Subject: Manual vacuum head for swimming pools

Hello,

We sell pool-care goods to private owners, many with vinyl liners. We need a wheeled, flexible suction head that works from the owner's pole, hose and pool pump. Rigid heads leave dirt on dished floors and in the curve below the wall. We expect to sell 60,000 a year.

One pass should sweep at least 350 mm, corners included. Our carton allows 440 x 210 mm in plan. Dry mass may be 1.3 kg at most, with at least 4 N of net weight under water so that the hose cannot float it. The head should follow a floor curved to a 1.5 m radius, hollow or humped, under its own weight. In a tight cove its ends must rise 15 mm with no more than 10 N on each.

It must fit:
- a hose cuff of 38 mm bore, with at least 25 mm of overlap, at 6 to 10 cubic metres an hour;
- a pole 32 mm outside and 29.5 mm inside, with two opposite 7 mm holes centred up to 20 mm from its end.

Grit of 3 mm must pass under it on a level floor. The pole must swing through at least 80 degrees with the hose on. People push and pull hard, so allow 200 N along the pole. A wet hand must free the pole without tools, with no more than 20 N from each finger.

It lives in chlorinated water down to 3 m, and dries in the sun. It must never leave rust on a liner.

We are aiming at 5 euros ex works. The maker is a general consumer-goods factory with metal pressing, machining, casting, plastics moulding, extrusion, thermoforming and the usual joining methods. Its suppliers cover stock metals, plating, springs, fasteners, rubber and brush materials.

Regards,
Purchasing, pool care

## Design

**What the pool asks of the head**

The hard demands conflict. The head must be heavy, yet bend under a few newtons; it must bend, yet take 200 N from the pole. I therefore make it stiff from front to back, soft along its length, and strong in the middle.

**Following the floor**

1. *One flexible plate.* On a 1.5 m hollow, a rigid plate on wheels 136.5 mm from the middle would stand 136.5²/(2 x 1500) = 6.2 mm too high there, more than doubling my 5.5 mm floor gap. Hinged sections would follow, but add pins and leaking joints. One polypropylene (PP) moulding bends without either, which also serves the 5 euro aim.

2. *Bending in two outer bays.* The plate is 2.5 mm thick in the middle. Each outer bay is 1.1 mm thick inside a 1.5 mm border. Two ribs keep the bay stiff from front to back and divide the bend among three strips. The section has about 16 mm⁴ of inertia; with PP at 1,300 MPa, 15 mm of lift at the outer wheels takes about 3 N. At 2.5 mm throughout, it would take about 25 N and miss the limit.

3. *Eight wheels in four pairs.* Four corner wheels would be cheaper, but the thin bays would then carry the middle, and about 2 N there would close the floor gap. Inner wheels at 45.5 mm from the centre take the pole's push directly. Front and rear axles are 153 mm apart, giving 185 mm over the wheels.

**Keeping it down without rust**

4. *Ballast in every wheel line.* PP floats, so a single central weight would leave the wings unable to follow a hump. Four steel bars of 12 x 20 x 92 mm weigh 173 g each, 0.69 kg together. Their 6.8 N, less about 1.7 N for displaced water and floating plastic, leaves an estimated 5.1 N.

5. *Plain steel, sealed in.* Bare stainless bars would need no seal, but cost far more per kilo. Zinc-plated mild steel suits the price if it stays dry. Screwed lids would need gaskets and could be opened, so I weld a PP cover over each bar. Its long walls, 1.6 mm thick, enter 1.3 mm grooves and melt on both faces; its ends have 0.3 mm of interference with a kerb.

**Water and dirt**

6. *A 5.5 mm gap and a mostly flat underside.* Ten cubic metres an hour through some 930 mm of edge gives about 0.5 m/s on average. In the port's narrowest bore, 31.8 mm, it reaches 3.5 m/s.

7. *A conical hose port.* It grows from 37.8 mm at the tip to 38.5 mm after 30 mm, where braces stop the cuff. Friction holds and seals it, without an O-ring.

8. *Brushes at both ends.* Each end has nine tufts above and nine below. The upper row points outward; the lower row tilts 15 degrees down. Their 21.5 mm bristles bring the sweep to 399 mm.

**Taking the pole's pull**

9. *One swing axis along the head.* A fixed socket would lift wheels as the pole angle changes, and a ball joint would not steer. A fork on a cross pin does both jobs. The pedestal's 8.9 mm bore has 3.55 mm of PP all round, except at its rounded mouths: 200 N over 2 x 3.55 x 31 mm is 0.9 MPa. A 3.2 mm tie rib carries push from the pedestal to the channel walls.

10. *A 29 mm shank with two spring buttons.* Separate metal springs would need stainless wire and more assembly. One acetal V-clip makes both buttons and their spring. Each button has about 24 mm² left at its cored section, so 100 N gives 4 MPa in shear.

11. *Acetal pins in PP.* The 6 mm axles and 8.6 mm pivot pin are headed at one end and split at the other. They snap together without tools or metal.

**How each piece is made**

At 60,000 heads a year, moulds pay for themselves.

- **Body:** injection moulded in UV-stabilised PP copolymer. Slides form the axle and pivot holes; thick steps and the pedestal are cored from below. Tuft holes are drilled in a jig.
- **Weights:** sawn from bright bar, tumbled and zinc plated; hence a stock section and square ends.
- **Covers:** moulded PP, open below, with draft and no slides.
- **Wheels:** moulded PP, parted at the crown of the tread and cored from both faces.
- **Axles and pivot pin:** moulded acetal, lying in the parting, with slots to thin the shank.
- **Retainers:** moulded acetal rings, parted at the flat face.
- **Handle:** moulded PP, cored through its open side, with side slides for the holes.
- **Clip:** moulded flat in acetal, parted through the buttons.
- **Bought:** nylon brush filament and flat stainless anchor wire.

**Assembly, with the welds before the wheels**

1. Drill the body, then staple and trim the tufts.
2. Lay in the weights, press on the covers and weld with the horn under the plate. The empty forks let the fixture back the covers' ends.
3. Fit the inner wheels with their axles and retainers, then the outer ones.
4. Pinch the clip into the handle and let its buttons spring out.
5. Set the handle over the pedestal and push in the pivot pin.
6. Check wheel spin, floor gap, hose fit and pole fit.

**Check against the brief**

- Sweep of 350 mm: met, 399 mm over the bristles. Corner cleaning: to be tested.
- Plan of 440 x 210 mm: met, 399 x 185 mm, with the handle leaning back on the port. Folded forward, it makes the depth about 242 mm and does not fit.
- Mass of 1.3 kg: about 1.1 kg estimated; to be weighed.
- Net weight of 4 N: 5.1 N estimated; to be tested.
- Floor radius of 1.5 m: on a hump, a wing's 1.3 N of wet weight bends it about 6.5 mm, enough for 1.3 m. In a hollow, the middle's 2.5 N bends both wings about 6 mm, against 5.5 mm needed; to be tested.
- Lift of 15 mm under 10 N: about 3 N for bending plus 1.3 N of wet weight; to be tested.
- Hose overlap of 25 mm: there is room for 30 mm, but a 38 mm cuff must stretch by 0.5 mm to use it all. Fit and grip: to be tested.
- Flow of 6 to 10 cubic metres an hour: to be tested on a pool pump.
- Grit of 3 mm: met on a level floor, with a 5.5 mm gap. A 200 N push may sink the middle by 1.4 mm.
- Pole fit: met, for holes up to 20.5 mm from the end: the buttons sit 43 mm above the pivot, and the pole's end stops on the yoke at 22.5 mm. Buttons 1 mm lower would sit 0.5 mm too low for holes at 20 mm, and the play in pole and handle gives only 0.25 + 0.15 = 0.4 mm. Poles with holes further in will not latch.
- Swing of 80 degrees with the hose: about 90 estimated; to be tested. Without the cuff it is 127.
- Load of 200 N: about 17 MPa estimated in the handle and in the tie rib's corner; to be tested. PP copolymer yields near 25 MPa but tires below that, and the rib's corner is still drawn sharp: it needs a radius, and the test must repeat the load.
- Release under 20 N: 6 to 8 N a button; to be tried with wet hands, as the fingertips must press the buttons 1.25 mm below the pole's surface. This is light, and a knock on both buttons could free the pole. If trials show that, the clip's 3 mm legs must be thickened.
- No rust at 3 m: to be leak-tested. Moulding spread can reduce the interference at the covers' ends to 0.1 mm; should any leak there, the kerbs must be lengthened.
- Chlorine and sun: to be tested, especially on the acetal, which both attack. Its grade is still to be fixed; if no stabilised one lasts, the pins, retainers and clip need another plastic.
- Cost of 5 euros: not costed; pieces, moulds and assembly must be priced before release. Plain bar, the one-piece plate and snap joints serve it.

I accept some other trade-offs. The welded covers cannot be opened for repair. The handle falls when released. The clip's crotch is strained an estimated 2.5% once, at assembly. The pivot's centre is only 0.9 bore diameters from the pedestal's crown. Sections up to 6.8 mm thick may sink a little.

design.py (build123d, millimetres) builds the pieces and their assembly, and ends with product, the parts list, where each made piece names the folder of its shop programs. Its other words: bodies: what moves as one, the first standing still; joins: how the copies of a body hold; joints: a tree, each at 0 in the pose drawn; holds_by: the pair that keeps a setting, or hand, or load; stops: copies that meet at the end of a range; rolls: how it runs on the floor; order: each copy with the way it comes from, and how far; show: about six seconds of the product at work; along: threaded on before the wire is fixed; limbs: a latch, tab or flap that bends as part of its piece; yearly: how many are made in a year; spec: the ratings, loads, sizes and flows of such a product; aside: pushed off its place meanwhile.

FILE: design.py
"""Flexible eight-wheel pool vacuum head, 14 inch class."""
from math import cos, radians, sin, tan

from build123d import *


DRAFT, RIB_DRAFT = 1, 0.5  # degrees
EDGE_R, LIP_R, ROOT_R = 1.2, 0.8, 1

# Plate
LENGTH, WIDTH = 356, 107
FLOOR_GAP, PLATE = 5.5, 2.5
DECK = FLOOR_GAP + PLATE
FLEX, FLEX_RAMP = 1.5, 45  # the plate is thinner in the outer bays, in which it bends
PANEL_WIDTH, PANEL_DEPTH, PANEL_MARGIN, PANEL_SLOPE = 82, 0.4, 1.5, 60  # sunk into it, inside a border
WEB, WEB_R, END_WEB_R = 1.2, 13, 6
BEND_X, BEND = 70, 13  # where and by how many degrees the ends bend up in the pool's cove

# Weight channels and wheel forks
CHANNEL_PITCH = 91
WALL, WALL_PITCH, WALL_TOP = 4, 25, 30.5
FORK_WIDTH = WALL_PITCH + WALL
FORK_REACH, FORK_LEAN, FORK_R = 87, 2, 9
PAD, PAD_HEIGHT, PAD_PITCH, PAD_TOP = 2.2, 2, 10, 25  # small ribs that centre the wheels

# Ribs of the outer bays
RIB, RIB_PITCH, RIB_TOP, RIB_R = 3.2, 22.5, 27, 13
EJECTOR_D, EJECTOR_PITCH, EJECTOR_RISE = 2.6, 36, 0.2  # flat pads on their crests

# Brush ends
END_WALL, END_R = 4, 11
STEP, STEP_TOP, STEP_R, STEP_EDGE = 10, 18, 4, 2
CORING_X, CORING_Y, CORING_DEPTH = 5.5, 4.2, 10.2  # between the tufts
TUFTS, TUFT_PITCH, BRISTLE = 9, 10.5, 21.5
UPPER_ROW_Z, LOWER_ROW_Z, LOWER_ROW_TILT = 15, 8.5, 15
TUFT_HOLE, TUFT_DEPTH, TUFT_D = 3, 7, 3.1
STAPLE_THICK, STAPLE_WIDE, STAPLE_DEPTH = 0.3, 1.3, 5  # flat anchor wire
STRAND_ROOT = 0.9
SLIM, FANNED = (1.25, 1.3, 1.3), (1.7, 1.9, 4.3)  # at the tips: size of a strand, spread in height, spread along the row

# Hose port, for the cuff of a 38 mm (1 1/2 inch) vacuum hose
PORT_Y, PORT_TOP = 11.5, 47
PORT_TIP_D, PORT_FOOT_D, PORT_WALL, PORT_FLARE = 37.8, 38.7, 3, 1.5  # 38.5 where the braces stop the cuff
INLET_D, INLET_DEPTH = 36, 2  # bell mouth
BRACE, BRACE_TOP, BRACE_X, BRACE_Y, BRACE_R = 3, 17, 12, 35.5, 4

# Pedestal
PIVOT_Y, PIVOT_Z = -31, 39.5
PEDESTAL_WIDTH, PEDESTAL_FRONT, PEDESTAL_EDGE = 32, -49.5, 2
PEDESTAL_R, PEDESTAL_REAR, PEDESTAL_WALL = 8, -22, 3  # hollow from below
PEDESTAL_ROOF = PIVOT_Z - PEDESTAL_R  # the pivot's bore has as much wall below as above
PEDESTAL_CROWN = (2, 162)  # start and sweep of its round top
TIE, TIE_TOP = 3.2, 25  # the rib under the pivot, which carries the pole's push to the channel walls

# Wheels and axles
WHEEL_D, TREAD, TREAD_R, CROWN = 32, 12, 1.6, 0.3
AXLE_Y, AXLE_Z = 76.5, WHEEL_D / 2
RIM_BORE, RING_D, RING_BORE, RING_WIDTH, HUB_D, HUB_WIDTH = 25.5, 21.5, 17.5, 14.5, 12.5, 16.4
WHEEL_WEB, GROOVE_TAPER, GROOVE_R = 3, 0.15, 0.6
AXLE_HOLE, PIN_PLAY, END_PLAY = 6.3, 0.3, 0.3
AXLE_HEAD_D, PIN_HEAD, AXLE_TIP, BARB_LAND = 9.5, 2.5, 3.5, 0.6
AXLE_NECK, AXLE_PRONG, RETAINER_BORE = 4.8, 9, 5.1  # the fork's arm bears on solid shank behind the prongs
RETAINER_D, RETAINER = 9.5, 2.4
PIN_SLOT = 1.8  # wide enough for the prongs to close by 0.45 each at the barb before their tips meet
CORE_BRIDGE, SHEAR_LAND = 2.5, 4  # solid shank between the slots that core out the pins, and behind the prongs

# Covers and weights
COVER_LENGTH, COVER_WIDTH, COVER_TOP, COVER_R = 103, 29.5, 3, 2.2
BOX_LENGTH, BOX_WIDTH, BOX_R = 99, 19.6, 2
BOX_WALL, BOX_ROOF = 1.6, 2
# Each cover is welded by ultrasound to a kerb on the deck, and so seals its weight in.
# Its long sides shear on both faces, between kerb and ledge; its ends shear on the kerb alone, backed by the welding nest.
KERB, KERB_LEAD, KERB_FLARE, SHEAR, FLASH_GAP = 2.5, 0.6, 5, 0.3, 0.5  # SHEAR: interference of the shear joint on each wall
WEIGHT_WIDTH, WEIGHT_HEIGHT, WEIGHT_LENGTH = 12, 20, 92  # bright drawn flat 20 x 12, h11
WEIGHT_PLAY = 0.3  # at each side in the kerb, and twice that on top
SADDLE, SADDLE_PITCH, SADDLE_DEPTH, SADDLE_LEAD, CRUSH = 1.2, 80, 8, 4, 0.1

# Handle, for a 32 mm (1 1/4 inch) telescopic pole; heights are from the pivot
LEAN = 13  # degrees from upright, toward the front
SWING_BACK, SWING_FORWARD = -38.5, 88.5  # against the port, against the pedestal
SHANK_D, SHANK_FOOT, SHANK_FLOOR, SHANK_TOP, DOME = 29, 21, 24, 118, 0.4
SHANK_WALL, SHANK_CAP = 2, 3
OPENING, OPENING_LIP = 23.2, 7
YOKE_WIDTH, YOKE_DEPTH, YOKE_TOP, SHOULDER, SHOULDER_R = 45, 24, 22.5, 8, 7
EAR_GAP, BRIDGE_Z, BRIDGE_R = 32, 20, 8
EAR_POCKET, EAR_RIM, POCKET_TOP, BOSS_D = 3.5, 2.5, 12, 13  # coring of the ears
STOP_RIB, STOP_PITCH, STOP_Z = 2.8, 12, 11.5  # two ribs that meet the pedestal when the pole lies flat
BUTTON_Z, BUTTON_HOLE = 43, 6.8  # for a pole whose holes lie up to 20 from its end
BUTTON_DROP = 1.6  # the buttons tilt and dip as they are pinched, so their holes are oval
# The keeper stops the clip swinging out of the open side, but lets it slide, so that the buttons alone carry the pole.
KEEPER, KEEPER_HEIGHT, KEEPER_Z, KEEPER_BARB, KEEPER_NOSE, KEEPER_PLAY = 2, 4, 58, 0.8, 2.5, 0.2  # KEEPER_Z from the buttons

# Pivot pin
PIVOT_HOLE, CATCH_HOLE, CATCH_LIP = 8.9, 7.7, 2.5  # the ball snaps past a lip in the far ear
PIVOT_HEAD_D, BALL_D, BALL_BACK, PIVOT_PLAY = 11, 8.6, 1, 0.5
PIVOT_PRONG = 11  # the shank is solid where it passes from the pedestal into the far ear

# Pole clip; heights are from the buttons
BUTTON_D, BUTTON_SPAN = 6.5, 39
LEG, FOOT, CLIP_WIDTH, LEG_R = 3, 2, 9.5, 8  # the thin feet leave room to pinch the buttons in through the handle's opening
CROTCH, CROTCH_R, KNEE, KNEE_GAP, HEEL, TOE = 48, 0.8, 22, 9, 6, 4
TAIL_TOP, CORE_SLOT = 63, 2
PRELOAD = 0.5  # each leg is moulded so much wider than it sits, and presses on the handle's wall
PINCH = 6  # degrees that each leg bends, until its button is flush


def tuft_places(tilt, z):
    """Mouths of one row of tuft holes at both ends, with z pointing out of the hole."""
    return [Rot(0, 0, turn) * Location((LENGTH / 2, (i - (TUFTS - 1) / 2) * TUFT_PITCH, z), (0, 90 + tilt, 0))
            for turn in (0, 180) for i in range(TUFTS)]


UPPER_TUFTS, LOWER_TUFTS = tuft_places(0, UPPER_ROW_Z), tuft_places(LOWER_ROW_TILT, LOWER_ROW_Z)
CHANNELS = [(i - 1.5) * CHANNEL_PITCH for i in range(4)]
WALLS = [x + side * WALL_PITCH / 2 for x in CHANNELS for side in (-1, 1)]
RIBS = [side * CHANNEL_PITCH + way * RIB_PITCH / 2 for side in (-1, 1) for way in (-1, 1)]
WHEELS = [(x, y, AXLE_Z) for y in (-AXLE_Y, AXLE_Y) for x in CHANNELS]
AXLE_WAYS = [-1, 1, 1, -1, 1, 1, 1, -1]  # along x from head to tip: front row, then rear row
PIVOT = Location((0, PIVOT_Y, PIVOT_Z), (LEAN, 0, 0))
CLIP = PIVOT * Pos(0, 0, BUTTON_Z)
BOX_HEIGHT = WALL_TOP - DECK - FLASH_GAP
MOUTH = BOX_WIDTH - 2 * BOX_WALL - 2 * BOX_HEIGHT * tan(radians(RIB_DRAFT))  # inside the cover's rim
MOUTH_LENGTH = BOX_LENGTH - BOX_WIDTH + MOUTH


def fin(thick, reach, top, corner, lean=1, edge=EDGE_R):
    """An upright wall along y with draft, round top corners and a rounded crest."""
    with BuildPart() as wall:
        with BuildSketch(Plane.YZ) as side:
            Polygon((-reach, FLOOR_GAP), (reach, FLOOR_GAP), (reach - lean, top), (lean - reach, top), align=None)
            fillet(side.vertices().group_by(Axis.Y)[-1], corner)
        extrude(amount=thick / 2, both=True)
        draft(wall.faces().filter_by(Axis.X), Plane.XY.offset(FLOOR_GAP), RIB_DRAFT)
        flanks = wall.faces().sort_by(SortBy.AREA)[-2:]
        fillet([e for flank in flanks for e in flank.edges() if e.center().Z > DECK], edge)
    return wall.part


def pedestal(inset=0):
    """The handle's pedestal, or with an inset the room inside it."""
    with BuildPart() as block:
        with BuildSketch(Plane.YZ):
            with BuildLine():
                crown = CenterArc((PIVOT_Y, PIVOT_Z), PEDESTAL_R - inset, *PEDESTAL_CROWN)
                Polyline(crown @ 1, (PEDESTAL_FRONT + inset, FLOOR_GAP), (PEDESTAL_REAR - inset, FLOOR_GAP), crown @ 0)
            make_face()
        extrude(amount=PEDESTAL_WIDTH / 2 - inset, both=True)
        draft(block.faces().filter_by(Axis.X), Plane.XY.offset(FLOOR_GAP), DRAFT)
        flanks = block.faces().sort_by(Axis.X)
        fillet([e for e in flanks[0].edges() + flanks[-1].edges() if e.center().Z > DECK], LIP_R if inset else PEDESTAL_EDGE)
    return block.part


def make_body(tuft_holes=True):
    with BuildPart() as body:
        # webs that blend the plate into the forks
        with BuildSketch(Plane.XY.offset(FLOOR_GAP)) as plan:
            Rectangle(LENGTH - STEP, WIDTH)
            with Locations([(x, 0) for x in CHANNELS]):
                Rectangle(FORK_WIDTH - 1, 2 * AXLE_Y)
            corners = plan.vertices().filter_by_position(Axis.Y, -WIDTH / 2 - 1, WIDTH / 2 + 1).sort_by(Axis.X)
            fillet(corners[4:-4], WEB_R)
            fillet(corners[2:4] + corners[-4:-2], END_WEB_R)
            with Locations([(x, y) for x, y, _ in WHEELS]):
                Rectangle(WALL_PITCH - WALL + 1, 2 * AXLE_Y - WIDTH, mode=Mode.SUBTRACT)
        extrude(amount=WEB)
        fillet(body.faces().sort_by(Axis.Z)[-1].edges(), LIP_R)

        # plate, thinned in the outer bays
        with BuildPart():
            with BuildSketch(Plane.XZ):
                with Locations((0, FLOOR_GAP)):
                    Rectangle(LENGTH - STEP, PLATE, align=(Align.CENTER, Align.MIN))
                with Locations([Location((side * CHANNEL_PITCH, DECK), 180) for side in (-1, 1)]):
                    Trapezoid(CHANNEL_PITCH - FORK_WIDTH, PLATE - FLEX, FLEX_RAMP, align=(Align.CENTER, Align.MIN), mode=Mode.SUBTRACT)
            plate = extrude(amount=WIDTH / 2, both=True)
            fillet([e for e in plate.edges() if abs(e.center().Y) > PANEL_WIDTH / 2 and e.bounding_box().min.Z > FLOOR_GAP + WEB], LIP_R)

        # sunk panels between steps, walls and ribs; the channels and the middle bay keep their full thickness
        uprights = sorted([(x - t / 2, x + t / 2) for t, places in ((2 * STEP, (-LENGTH / 2, LENGTH / 2)), (WALL, WALLS), (RIB, RIBS))
                           for x in places])
        for (_, left), (right, _) in zip(uprights, uprights[1:]):
            x = (left + right) / 2
            if x not in (0, *CHANNELS):
                with BuildSketch(Plane.XY.offset(FLOOR_GAP + FLEX if abs(x) < CHANNELS[-1] else DECK)):
                    with Locations((x, 0)):
                        Rectangle(right - left - 2 * PANEL_MARGIN, PANEL_WIDTH)
                extrude(amount=-PANEL_DEPTH, taper=PANEL_SLOPE, mode=Mode.SUBTRACT)

        # kerbs that locate the weights and take the covers' welds
        with BuildPart(mode=Mode.PRIVATE) as kerb:
            with BuildSketch():
                RectangleRounded(MOUTH + SHEAR, MOUTH_LENGTH + 2 * SHEAR, (BOX_R + SHEAR) / 2)
            extrude(amount=KERB, taper=RIB_DRAFT)
            chamfer(kerb.faces().sort_by(Axis.Z)[-1].edges(), KERB_LEAD)
            with BuildSketch():
                Rectangle(WEIGHT_WIDTH + 2 * WEIGHT_PLAY, WEIGHT_LENGTH + 2 * WEIGHT_PLAY)
            extrude(amount=KERB + 1, taper=-KERB_FLARE, mode=Mode.SUBTRACT)
        with Locations([(x, 0, DECK) for x in CHANNELS]):
            add(kerb.part)

        # ledges at the foot of the channel walls, which lead the covers in and hold their sides against the kerbs
        with BuildPart(mode=Mode.PRIVATE) as ledge:
            with BuildSketch(Plane.XZ):
                face, back, land = (MOUTH - SHEAR) / 2 + BOX_WALL, WALL_PITCH / 2, KERB - KERB_LEAD
                Polygon((face, 0), (back, 0), (back, land + back - face), (face + land * tan(radians(RIB_DRAFT)), land), align=None)
            extrude(amount=MOUTH_LENGTH / 2, both=True)
        with Locations([Location((x, 0, DECK), (0, 0, turn)) for x in CHANNELS for turn in (0, 180)]):
            add(ledge.part)

        # channel walls, which run on as the wheel forks, and their pads
        with Locations([(x, 0) for x in WALLS]):
            add(fin(WALL, FORK_REACH, WALL_TOP, FORK_R, FORK_LEAN))
        with BuildPart(mode=Mode.PRIVATE) as pad:
            with BuildSketch(Plane.XZ):
                face = (WALL_PITCH - WALL) / 2 - PAD_HEIGHT
                Polygon((face, FLOOR_GAP), (WALL_PITCH / 2, FLOOR_GAP), (WALL_PITCH / 2, PAD_TOP + PAD_HEIGHT),
                        (face + PAD_TOP * tan(radians(RIB_DRAFT)), PAD_TOP - PAD_HEIGHT), align=None)
            extrude(amount=PAD / 2, both=True)
            draft(pad.faces().filter_by(Axis.Y), Plane.XY.offset(FLOOR_GAP), RIB_DRAFT)
        with Locations([Location((x, y + way * PAD_PITCH / 2), turn) for x, y, _ in WHEELS for way in (-1, 1) for turn in (0, 180)]):
            add(pad.part)

        # ribs, brush steps and end walls
        with Locations([(x, 0) for x in RIBS]):
            add(fin(RIB, WIDTH / 2 - 2, RIB_TOP, RIB_R))
        fillet(body.edges(Select.NEW), ROOT_R)
        with Locations([(x, i * EJECTOR_PITCH, RIB_TOP + EJECTOR_RISE) for x in RIBS for i in (-1, 0, 1)]):
            Cylinder(EJECTOR_D / 2, 2 * EDGE_R, align=(Align.CENTER, Align.CENTER, Align.MAX))
        with GridLocations(LENGTH - STEP - 0.2, 0, 2, 1):
            add(fin(STEP - 0.2, WIDTH / 2 + 0.5, STEP_TOP, STEP_R, edge=STEP_EDGE))
        with GridLocations(LENGTH - END_WALL, 0, 2, 1):
            add(fin(END_WALL, WIDTH / 2, RIB_TOP, END_R))

        # hose port and its braces
        port_plane, port_axis = Plane.XZ.offset(-PORT_Y), Axis((0, PORT_Y, 0), (0, 0, 1))
        with BuildSketch(port_plane) as port:
            foot = PORT_FOOT_D / 2 + PORT_FLARE
            Polygon((0, FLOOR_GAP), (foot, FLOOR_GAP), (foot, DECK), (PORT_FOOT_D / 2, DECK + PORT_FLARE),
                    (PORT_TIP_D / 2, PORT_TOP), (0, PORT_TOP), align=None)
            fillet(port.vertices().group_by(Axis.Y)[-1].sort_by(Axis.X)[-1], LIP_R)
        revolve(axis=port_axis)
        with Locations(Location((0, BRACE_Y), 90)):
            add(fin(BRACE, (CHANNEL_PITCH - WALL_PITCH) / 2 + 1, BRACE_TOP, 1.5, lean=0.2))
        with Locations([(side * BRACE_X, (PORT_Y + WIDTH / 2 - 1) / 2) for side in (-1, 1)]):
            add(fin(BRACE, (WIDTH / 2 - 1 - PORT_Y) / 2, BRACE_TOP - 0.5, BRACE_R))
        with BuildSketch(port_plane):
            Polygon((0, FLOOR_GAP), (INLET_D / 2, FLOOR_GAP), (PORT_FOOT_D / 2 - PORT_WALL, FLOOR_GAP + INLET_DEPTH),
                    (PORT_TIP_D / 2 - PORT_WALL, PORT_TOP), (0, PORT_TOP), align=None)
        revolve(axis=port_axis, mode=Mode.SUBTRACT)

        # pedestal, blended into the plate and tied to the channel walls; the tie runs on through its hollow
        add(pedestal())
        fillet(body.edges(Select.NEW), ROOT_R)
        with Locations(Location((0, PIVOT_Y), 90)):
            add(fin(TIE, (CHANNEL_PITCH - WALL_PITCH) / 2 + 1, TIE_TOP, 1.5, lean=0.2))
        with BuildPart(mode=Mode.SUBTRACT):
            add(pedestal(PEDESTAL_WALL))
            split(bisect_by=Plane.XY.offset(PEDESTAL_ROOF), keep=Keep.BOTTOM)
            with BuildSketch(Plane.XY.offset(PIVOT_Z)):
                with Locations((0, PIVOT_Y)):
                    Rectangle(PEDESTAL_WIDTH, TIE)
            extrude(amount=-PIVOT_Z, taper=RIB_DRAFT, mode=Mode.SUBTRACT)

        # coring of the steps from below
        with BuildSketch(Plane.XY.offset(FLOOR_GAP)):
            with GridLocations(LENGTH - STEP, TUFT_PITCH, 2, TUFTS + 1):
                Rectangle(CORING_X, CORING_Y)
        extrude(amount=CORING_DEPTH, taper=RIB_DRAFT, mode=Mode.SUBTRACT)

        # holes for axles, pivot pin and tufts
        with Locations([(0, y, AXLE_Z) for y in (-AXLE_Y, AXLE_Y)]):
            Cylinder(AXLE_HOLE / 2, LENGTH, rotation=(0, 90, 0), mode=Mode.SUBTRACT)
        with Locations(PIVOT.position):
            Cylinder(PIVOT_HOLE / 2, YOKE_WIDTH, rotation=(0, 90, 0), mode=Mode.SUBTRACT)
        if tuft_holes:
            with Locations(UPPER_TUFTS + LOWER_TUFTS):
                Cylinder(TUFT_HOLE / 2, 2 * TUFT_DEPTH, mode=Mode.SUBTRACT)
    return body.part


def make_cover():
    """Origin: middle of the face that lies on the channel walls."""
    with BuildPart() as cover:
        with BuildSketch():
            Rectangle(COVER_WIDTH, COVER_LENGTH)
        extrude(amount=COVER_TOP, taper=DRAFT)
        fillet(cover.faces().sort_by(Axis.Z)[-1].edges(), COVER_R)
        with BuildSketch():
            RectangleRounded(BOX_WIDTH, BOX_LENGTH, BOX_R)
        extrude(amount=-BOX_HEIGHT, taper=RIB_DRAFT)
        with BuildSketch(Plane.XY.offset(-BOX_HEIGHT)):
            RectangleRounded(MOUTH, MOUTH_LENGTH, BOX_R / 2)
        extrude(amount=BOX_HEIGHT + COVER_TOP - BOX_ROOF, taper=RIB_DRAFT, mode=Mode.SUBTRACT)

        # thin saddles, which the weight crushes as the cover is pressed over it
        seat, nip = DECK + WEIGHT_HEIGHT + 2 * WEIGHT_PLAY - WALL_TOP, WEIGHT_WIDTH / 2 - CRUSH
        toe, wall = seat - SADDLE_DEPTH - SADDLE_LEAD, (MOUTH + BOX_WALL) / 2
        with BuildPart(mode=Mode.PRIVATE) as saddle:
            with BuildSketch(Plane.XZ):
                Polygon((0, seat), (nip, seat), (nip + SADDLE_DEPTH * tan(radians(DRAFT)), seat - SADDLE_DEPTH),
                        (wall, toe), (wall, COVER_TOP / 2), (0, COVER_TOP / 2), align=None)
                mirror(about=Plane.YZ)
            extrude(amount=SADDLE / 2, both=True)
            draft(saddle.faces().filter_by(Axis.Y), Plane.XY.offset(toe), -RIB_DRAFT)
        with GridLocations(0, SADDLE_PITCH, 1, 2):
            add(saddle.part)
    return cover.part


def make_weight():
    with BuildPart() as weight:
        Box(WEIGHT_WIDTH, WEIGHT_LENGTH, WEIGHT_HEIGHT)
    return weight.part


def make_wheel():
    web, shoulder = WHEEL_WEB / 2, WHEEL_D / 2 - CROWN
    with BuildPart() as wheel:
        with BuildSketch(Plane.XZ) as section:
            with BuildLine():
                Polyline((AXLE_HOLE / 2, 0), (AXLE_HOLE / 2 + HUB_WIDTH / 2 * tan(radians(RIB_DRAFT)), HUB_WIDTH / 2),
                         (HUB_D / 2, HUB_WIDTH / 2), (HUB_D / 2 + GROOVE_TAPER, web), (RING_BORE / 2 - GROOVE_TAPER, web),
                         (RING_BORE / 2, RING_WIDTH / 2), (RING_D / 2, RING_WIDTH / 2), (RING_D / 2 + GROOVE_TAPER, web),
                         (RIM_BORE / 2, web), (RIM_BORE / 2 + GROOVE_TAPER, TREAD / 2), (shoulder, TREAD / 2))
                mirror(about=Plane.XZ)
                ThreePointArc((shoulder, TREAD / 2), (WHEEL_D / 2, 0), (shoulder, -TREAD / 2))
            make_face()
            fillet(section.vertices().group_by(Axis.X)[-1], TREAD_R)
            fillet(section.vertices().filter_by_position(Axis.X, HUB_D / 2 - 1, RIM_BORE / 2 + 1), GROOVE_R)
        revolve(axis=Axis.Z)
    return wheel.part


def pin_outline(head_d, *shank):
    """Half the outline of a pin along x: a domed head that bears at x = 0, and the shank's corners from there on."""
    with BuildSketch() as outline:
        with BuildLine():
            Polyline((-PIN_HEAD / 2, head_d / 2), (0, head_d / 2), *shank, (shank[-1][0], 0), (-PIN_HEAD, 0))
            TangentArc((-PIN_HEAD, 0), (-PIN_HEAD / 2, head_d / 2), tangent=(0, 1))
        make_face()
    return outline.sketch


def pin_slots(tip, prong):
    """The slot between a pin's prongs, and two that core out its shank."""
    start = 0.5
    pitch = (tip - prong - SHEAR_LAND + CORE_BRIDGE - start) / 2
    with BuildSketch() as slots:
        with Locations((tip, 0)):
            SlotOverall(2 * prong, PIN_SLOT)
        with Locations([(start + (pitch - CORE_BRIDGE) / 2 + i * pitch, 0) for i in range(2)]):
            SlotOverall(pitch - CORE_BRIDGE, PIN_SLOT)
    return slots.sketch


def make_axle():
    """Its barb is no wider than its shank, and is oval, so that it passes the retainer when the prongs close."""
    r, neck = (AXLE_HOLE - PIN_PLAY) / 2, AXLE_NECK / 2
    shoulder = FORK_WIDTH + END_PLAY
    barb = shoulder + RETAINER + END_PLAY
    with BuildPart() as pin:
        with BuildSketch():
            Polygon((barb, 0), (barb + AXLE_TIP, 0), (barb + AXLE_TIP, r / 2), (barb + BARB_LAND, r), (barb, r), align=None)
        revolve(axis=Axis.X)
        with BuildSketch(Plane.YZ.offset(barb)):
            Ellipse(r + 0.05, neck + 0.05)
        extrude(amount=AXLE_TIP, mode=Mode.INTERSECT)
        revolve(pin_outline(AXLE_HEAD_D, (0, r), (shoulder, r), (shoulder, neck), (barb, neck)), Axis.X)
        extrude(pin_slots(barb + AXLE_TIP, AXLE_PRONG), AXLE_HOLE, both=True, mode=Mode.SUBTRACT)
    return pin.part

def make_retainer():
    """The ring that snaps over an axle's barb; z = 0 on the side toward the fork."""
    with BuildPart() as ring:
        with BuildSketch():
            Circle(RETAINER_D / 2)
        extrude(amount=RETAINER)
        fillet(ring.edges().sort_by(Axis.Z)[-1], EDGE_R)
        Hole(RETAINER_BORE / 2)
    return ring.part

def make_pivot_pin():
    """Its ball end is oval, so that it passes the last ear's lip when the prongs close."""
    r, neck = (PIVOT_HOLE - PIN_PLAY) / 2, (CATCH_HOLE - PIN_PLAY) / 2
    shoulder = YOKE_WIDTH - CATCH_LIP - PIVOT_PLAY
    barb = YOKE_WIDTH + PIVOT_PLAY
    with BuildPart() as pin:
        with Locations((barb + BALL_BACK, 0, 0)):
            Sphere(BALL_D / 2, rotation=(0, 90, 0))
        with BuildSketch(Plane.YZ.offset(barb)):
            Ellipse(BALL_D / 2 + 0.05, neck + 0.05)
        extrude(amount=BALL_D, mode=Mode.INTERSECT)
        revolve(pin_outline(PIVOT_HEAD_D, (0, r), (shoulder - 1, r), (shoulder, neck), (barb, neck)), Axis.X)
        extrude(pin_slots(barb + BALL_BACK + BALL_D / 2, PIVOT_PRONG), PIVOT_HOLE, both=True, mode=Mode.SUBTRACT)
    return pin.part


def ear_pocket():
    with BuildSketch() as pocket:
        Circle(YOKE_DEPTH / 2 - EAR_RIM)
        Rectangle(YOKE_DEPTH - 2 * EAR_RIM, POCKET_TOP, align=(Align.CENTER, Align.MIN))
        Circle(BOSS_D / 2, mode=Mode.SUBTRACT)
    return pocket.sketch


def button_hole():
    with BuildSketch() as hole:
        with Locations((0, BUTTON_Z - BUTTON_DROP / 2)):
            SlotCenterToCenter(BUTTON_DROP, BUTTON_HOLE, rotation=90)
    return hole.sketch


def make_handle():
    """Origin on the pivot, shank along z, open toward -y."""
    with BuildPart() as handle:
        # yoke and ears
        with BuildSketch(Plane.XZ) as arch:
            with Locations((0, YOKE_TOP)):
                Rectangle(YOKE_WIDTH, 2 * YOKE_TOP, align=(Align.CENTER, Align.MAX))
            chamfer(arch.vertices().group_by(Axis.Y)[-1], SHOULDER)
            fillet(arch.vertices().sort_by(Axis.Y)[-4:], SHOULDER_R)
            with Locations((0, BRIDGE_Z)):
                RectangleRounded(EAR_GAP, 3 * YOKE_TOP, BRIDGE_R, align=(Align.CENTER, Align.MAX), mode=Mode.SUBTRACT)
            with Locations([(side * STOP_PITCH / 2, STOP_Z) for side in (-1, 1)]):
                Rectangle(STOP_RIB, SHANK_FOOT - STOP_Z, align=(Align.CENTER, Align.MIN))
        extrude(amount=YOKE_DEPTH / 2 + 1, both=True, taper=RIB_DRAFT)
        with BuildSketch(Plane.YZ):
            with Locations((0, SHANK_FLOOR)):
                SlotCenterToCenter(2 * SHANK_FLOOR, YOKE_DEPTH, rotation=90)
        extrude(amount=YOKE_WIDTH, both=True, mode=Mode.INTERSECT)
        with BuildSketch(Plane.YZ.offset(YOKE_WIDTH / 2)):
            add(ear_pocket())
        mirror(extrude(amount=-EAR_POCKET, taper=DRAFT, mode=Mode.SUBTRACT), about=Plane.YZ, mode=Mode.SUBTRACT)

        # shank, open at the front
        with BuildSketch(Plane.XZ) as shank:
            with BuildLine():
                Polyline((0, SHANK_TOP), (0, SHANK_FOOT), (SHANK_D / 2, SHANK_FOOT), (SHANK_D / 2, SHANK_TOP - DOME))
                TangentArc((0, SHANK_TOP), (SHANK_D / 2, SHANK_TOP - DOME), tangent=(1, 0))
            make_face()
            fillet(shank.vertices().group_by(Axis.X)[-1].sort_by(Axis.Y)[-1], LIP_R)
        revolve(axis=Axis.Z)
        with BuildPart(mode=Mode.SUBTRACT):
            with BuildSketch():
                Circle(SHANK_D / 2 - SHANK_WALL)
                Rectangle(SHANK_D, SHANK_D, align=(Align.CENTER, Align.MAX))
                with Locations(Location((OPENING / 2, 0), DRAFT), Location((-OPENING / 2, 0), 180 - DRAFT)):
                    Rectangle(SHANK_D, 2 * OPENING_LIP, align=(Align.MIN, Align.CENTER), mode=Mode.SUBTRACT)
            extrude(amount=SHANK_TOP)
            with BuildSketch(Plane.YZ):
                rise, roof = SHANK_D * tan(radians(RIB_DRAFT)), SHANK_TOP - SHANK_CAP
                Polygon((-SHANK_D, SHANK_FLOOR - rise), (SHANK_D, SHANK_FLOOR + rise), (SHANK_D, roof - rise), (-SHANK_D, roof + rise), align=None)
            extrude(amount=SHANK_D, both=True, mode=Mode.INTERSECT)

        # keeper: two hooks round the clip's tail, over a window in the rear wall
        root, catch, gap = (SHANK_D - SHANK_WALL) / 2, -CLIP_WIDTH / 2, LEG / 2 + KEEPER_PLAY
        with BuildSketch(Plane.XZ.offset(-root)):
            with Locations((0, BUTTON_Z + KEEPER_Z)):
                Rectangle(2 * (gap + KEEPER), KEEPER_HEIGHT)
        extrude(amount=root - catch + KEEPER_NOSE, taper=RIB_DRAFT)
        with BuildSketch(Plane.XY.offset(BUTTON_Z + KEEPER_Z)):
            Polygon((0, SHANK_D), (0, catch - KEEPER_NOSE), (gap + KEEPER_PLAY, catch - KEEPER_NOSE), (gap - KEEPER_BARB, catch - BARB_LAND),
                    (gap - KEEPER_BARB, catch), (gap, catch), (gap + (SHANK_D - catch) * tan(radians(RIB_DRAFT)), SHANK_D), align=None)
            mirror(about=Plane.YZ)
        extrude(amount=KEEPER_HEIGHT / 2, both=True, mode=Mode.SUBTRACT)

        # holes for the buttons and the pivot pin
        with BuildSketch(Plane.YZ):
            add(button_hole())
            Circle(CATCH_HOLE / 2)
        extrude(amount=YOKE_WIDTH, both=True, mode=Mode.SUBTRACT)
        with BuildSketch(Plane.YZ.offset(YOKE_WIDTH / 2 - CATCH_LIP)):
            Circle(PIVOT_HOLE / 2)
        extrude(amount=-YOKE_WIDTH, mode=Mode.SUBTRACT)
    return handle.part


def make_clip():
    """Origin between the buttons."""
    x, apex = OPENING / 2 + PRELOAD, CROTCH_R + LEG
    with BuildPart() as clip:
        with BuildSketch(Plane.XZ) as outline:
            with BuildLine():
                Polyline((CROTCH_R, CROTCH), (KNEE_GAP / 2, KNEE), (x - FOOT, HEEL), (x - FOOT, -TOE), (x, -TOE), (x, HEEL + 1),
                         (KNEE_GAP / 2 + LEG, KNEE + 1), (apex, CROTCH))
                mirror(about=Plane.YZ)
                for r in (CROTCH_R, apex):
                    ThreePointArc((r, CROTCH), (0, CROTCH + r), (-r, CROTCH))
            make_face()
            fillet(outline.vertices().filter_by_position(Axis.Y, 0, CROTCH - 1), LEG_R)
            fillet(outline.vertices().group_by(Axis.Y)[0], LIP_R)
            with Locations((0, TAIL_TOP)):
                Rectangle(LEG, TAIL_TOP - CROTCH - LEG / 2, align=(Align.CENTER, Align.MAX))
        extrude(amount=CLIP_WIDTH / 2, both=True, taper=DRAFT)
        with BuildSketch() as button:
            with Locations((x - 1, 0)):
                Rectangle(BUTTON_SPAN / 2 - x + 1, BUTTON_D / 2, align=(Align.MIN, Align.MIN))
            fillet(button.vertices().group_by(Axis.X)[-1].sort_by(Axis.Y)[-1], LIP_R)
        mirror(revolve(axis=Axis.X), about=Plane.YZ)

        # the buttons are cored from behind
        with BuildSketch(Plane.XZ.offset(BUTTON_D / 2 - CORE_SLOT)):
            with GridLocations(BUTTON_SPAN / 2 + x - CORE_SLOT, 0, 2, 1):
                SlotOverall(BUTTON_SPAN / 2 - x - 1, CORE_SLOT)
        extrude(amount=-CLIP_WIDTH, taper=-DRAFT, mode=Mode.SUBTRACT)
    return clip.part


def make_tuft(strand, rise, fan):
    """Nylon filament, folded round its staple; z = 0 at the mouth of the hole."""
    with BuildPart() as tuft:
        Cylinder(TUFT_D / 2, TUFT_DEPTH, align=(Align.CENTER, Align.CENTER, Align.MAX))
        with Locations((0, 0, -STAPLE_DEPTH)):
            Box(2 * TUFT_D, STAPLE_THICK, STAPLE_WIDE, mode=Mode.SUBTRACT)
        for u, v in [(0, 0)] + [(cos(radians(a)), sin(radians(a))) for a in range(19, 360, 60)]:
            with BuildSketch():
                with Locations((u, v)):
                    Circle(STRAND_ROOT / 2)
            with BuildSketch(Plane.XY.offset(BRISTLE)):
                with Locations((u * rise, v * fan)):
                    Circle(strand / 2)
            loft()
    return tuft.part


def make_staple():
    # cut 0.8 longer than drawn, so that its ends bite into the wall of the hole
    with BuildPart() as staple:
        with Locations((0, 0, -STAPLE_DEPTH)):
            Box(TUFT_HOLE, STAPLE_THICK, STAPLE_WIDE)
    return staple.part


if __name__ == "__main__":
    cover, weight, wheel, axle, retainer = make_cover(), make_weight(), make_wheel(), make_axle(), make_retainer()
    slim_tuft, fanned_tuft, staple = make_tuft(*SLIM), make_tuft(*FANNED), make_staple()
    axles = [Location(at, (0, 0, 90 - 90 * way)) for at, way in zip(WHEELS, AXLE_WAYS)]
    assembly = Compound(children=[
        Location() * make_body(),  # Body-1
        *[Pos(x, 0, DECK + WEIGHT_HEIGHT / 2) * weight for x in CHANNELS],  # Weight
        *[Pos(x, 0, WALL_TOP) * cover for x in CHANNELS],  # Weight cover
        *[Location(at, (0, 90, 0)) * wheel for at in WHEELS],  # Wheel
        *[place * Pos(-FORK_WIDTH / 2, 0, 0) * axle for place in axles],  # Axle pin
        *[place * Location((FORK_WIDTH / 2 + END_PLAY, 0, 0), (0, 90, 0)) * retainer for place in axles],  # Axle retainer
        PIVOT * make_handle(),  # Handle-1
        CLIP * make_clip(),  # Pole clip-1
        PIVOT * Pos(-YOKE_WIDTH / 2, 0, 0) * make_pivot_pin(),  # Pivot pin-1
        *[place * slim_tuft for place in UPPER_TUFTS],  # Upper tuft
        *[place * fanned_tuft for place in LOWER_TUFTS],  # Lower tuft
        *[place * staple for place in UPPER_TUFTS + LOWER_TUFTS],  # Tuft staple
    ])

TUFT_NAMES = [f"{row} tuft-{n}" for row in ("Upper", "Lower") for n in range(1, 2 * TUFTS + 1)]
BRUSH = [(name, f"Tuft staple-{n}", place) for n, (name, place) in enumerate(zip(TUFT_NAMES, UPPER_TUFTS + LOWER_TUFTS), 1)]
CARRIERS = ["left wing", "head", "head", "right wing"] * 2  # of each axle
BUTTONS = {"left button": -1, "right button": 1}
WHITE = "#f2f6fa plastic"

product = {
    "name": "Flexible eight-wheel pool vacuum head",
    "yearly": 60000,
    "pieces": {  # the PP is a UV-stabilised copolymer
        "Body": {"folder": "body", "material": "PP", "finish": "#1438a8 plastic"},
        "Weight": {"folder": "weight", "material": "mild steel S235", "finish": "zinc steel"},
        "Weight cover": {"folder": "cover", "material": "PP", "finish": WHITE},
        "Wheel": {"folder": "wheel", "material": "PP", "finish": WHITE},
        "Axle pin": {"folder": "axle", "material": "acetal (POM)", "finish": WHITE},
        "Axle retainer": {"folder": "retainer", "material": "acetal (POM)", "finish": WHITE},
        "Handle": {"folder": "handle", "material": "PP", "finish": "#144cb8 plastic"},
        "Pole clip": {"folder": "clip", "material": "acetal (POM)", "finish": WHITE},
        "Pivot pin": {"folder": "pivot_pin", "material": "acetal (POM)", "finish": WHITE},
        "Upper tuft": {"bought": "nylon brush filament 0.35 x 57, folded to a tuft", "material": "PA6", "finish": "black plastic"},
        "Lower tuft": {"bought": "crimped nylon brush filament 0.35 x 57, folded to a tuft", "material": "PA6", "finish": "black plastic"},
        "Tuft staple": {"bought": "stainless brush anchor wire 1.3 x 0.3", "material": "stainless steel 316", "finish": "stainless steel"},
    },
    "bodies": {"head": ["Body-1"], "handle": ["Handle-1", "Pole clip-1", "Pivot pin-1"],
               **{f"axle {n}": [f"Axle pin-{n}", f"Axle retainer-{n}"] for n in range(1, 9)},
               **{f"wheel {n}": [f"Wheel-{n}"] for n in range(1, 9)}},
    "joins": [*[[f"Weight cover-{n}", "Body-1", "weld"] for n in range(1, 5)],  # by ultrasound, with the horn under the plate
              *[[f"Axle retainer-{n}", f"Axle pin-{n}", "snap"] for n in range(1, 9)],
              ["Pivot pin-1", "Handle-1", "snap"],
              ["Pole clip-1", "Handle-1", "snap"],  # its tail in the keeper
              *[["Handle-1", name, "snap"] for name in BUTTONS],  # its buttons in their holes
              *[[name, "Body-1", "press"] for name in TUFT_NAMES]],  # each tuft is held by its staple's bite, not by the fit
    "joints": [{"name": "swing", "type": "hinge", "on": "head", "moves": "handle", "at": PIVOT.position, "axis": [1, 0, 0],
                "range": [SWING_BACK - LEAN, SWING_FORWARD - LEAN], "holds_by": "posed"},  # swings freely; in use the pole holds it
               *[{"name": name, "type": "hinge", "on": on, "moves": name, "at": at, "axis": [1, 0, 0]}
                 for n, (at, carrier) in enumerate(zip(WHEELS, CARRIERS), 1)
                 for name, on in ((f"axle {n}", carrier), (f"wheel {n}", f"axle {n}"))]],
    "limbs": [*[{"name": name, "of": "Body-1", "at": [side * BEND_X, 0, FLOOR_GAP + FLEX / 2], "axis": [0, -side, 0], "range": [0, BEND],
                 "box": [[min(side * BEND_X, side * LENGTH), -WIDTH, 0], [max(side * BEND_X, side * LENGTH), WIDTH, PORT_TOP]],
                 "with": [f"Weight-{n}", f"Weight cover-{n}",
                          *[copy for *pair, place in BRUSH if side * place.position.X > 0 for copy in pair]]}
                for name, side, n in (("left wing", -1, 1), ("right wing", 1, 4))],
              *[{"name": name, "of": "Pole clip-1", "at": (CLIP * Pos(side * (CROTCH_R + LEG / 2), 0, CROTCH)).position,
                 "axis": side * CLIP.y_axis.direction, "range": [0, PINCH],
                 "box": [[min(0, side * BUTTON_SPAN), -CLIP_WIDTH, -2 * TOE], [max(0, side * BUTTON_SPAN), CLIP_WIDTH, CROTCH]]}
                for name, side in BUTTONS.items()]],
    "stops": [*[{"joint": "swing", "at": end - LEAN, "between": ["Handle-1", "Body-1"]} for end in (SWING_BACK, SWING_FORWARD)],
              *[{"joint": name, "at": 0, "between": [name, "Handle-1"]} for name in BUTTONS]],
    "rolls": {"along": [0, 1, 0], "wheels": [[f"wheel {n}", f"Wheel-{n}"] for n in range(1, 9)]},
    "order": [{"put": ["Body-1"]},
              # the tufting machine folds the filaments round the staple as it drives both into the hole
              *[step for name, anchor, place in BRUSH for step in (
                  {"group": f"stapled {name}", "steps": [{"put": [name]}, {"put": [anchor], "from": place.x_axis.direction, "travel": 4}]},
                  {"put": [f"@stapled {name}"], "from": place.z_axis.direction, "travel": TUFT_DEPTH + 2})],
              {"put": [f"Weight-{n}" for n in range(1, 5)], "from": [0, 0, 1], "travel": 30},
              {"put": [f"Weight cover-{n}" for n in range(1, 5)], "from": [0, 0, 1], "travel": 30},
              *[step for n in (2, 3, 6, 7, 1, 4, 5, 8) for step in (
                  {"put": [f"Wheel-{n}"], "from": [0, 0, 1], "travel": 35},
                  {"put": [f"Axle pin-{n}"], "from": [-AXLE_WAYS[n - 1], 0, 0], "travel": 36},
                  {"put": [f"Axle retainer-{n}"], "from": [AXLE_WAYS[n - 1], 0, 0], "travel": 8})],
              {"group": "handle", "steps": [{"put": ["Pole clip-1"]},
                                            {"put": ["Handle-1"], "from": CLIP.y_axis.direction, "travel": 25,
                                             "aside": {name: [-side * (BUTTON_SPAN - OPENING + 0.2) / 2, 0, 0] for name, side in BUTTONS.items()}}]},
              {"put": ["@handle"], "from": [0, 0, 1], "travel": 30},
              {"put": ["Pivot pin-1"], "from": [-1, 0, 0], "travel": 55}],
    "show": [{"move": {name: PINCH for name in BUTTONS}, "seconds": 0.5},
             {"move": {name: 0 for name in BUTTONS}, "seconds": 0.5},
             {"move": {"swing": 55, "roll": 150}, "seconds": 1.5},
             {"move": {"swing": 20, "roll": 0}, "seconds": 1.5},
             {"move": {"left wing": BEND, "right wing": BEND, "swing": -15}, "seconds": 1},
             {"move": {"left wing": 0, "right wing": 0, "swing": 0}, "seconds": 1}],
    "spec": {"size": [390, 195, None], "grams": 1000,
             "loads": [{"on": "Handle-1", "newtons": 200, "way": CLIP.z_axis.direction, "at": CLIP.position}],
             "flows": [{"of": "water", "bar": 0.3, "in": [0, PORT_Y, FLOOR_GAP + 1], "out": [0, PORT_Y, PORT_TOP - 1], "bore": 30}]},  # 0.3 bar of suction
}
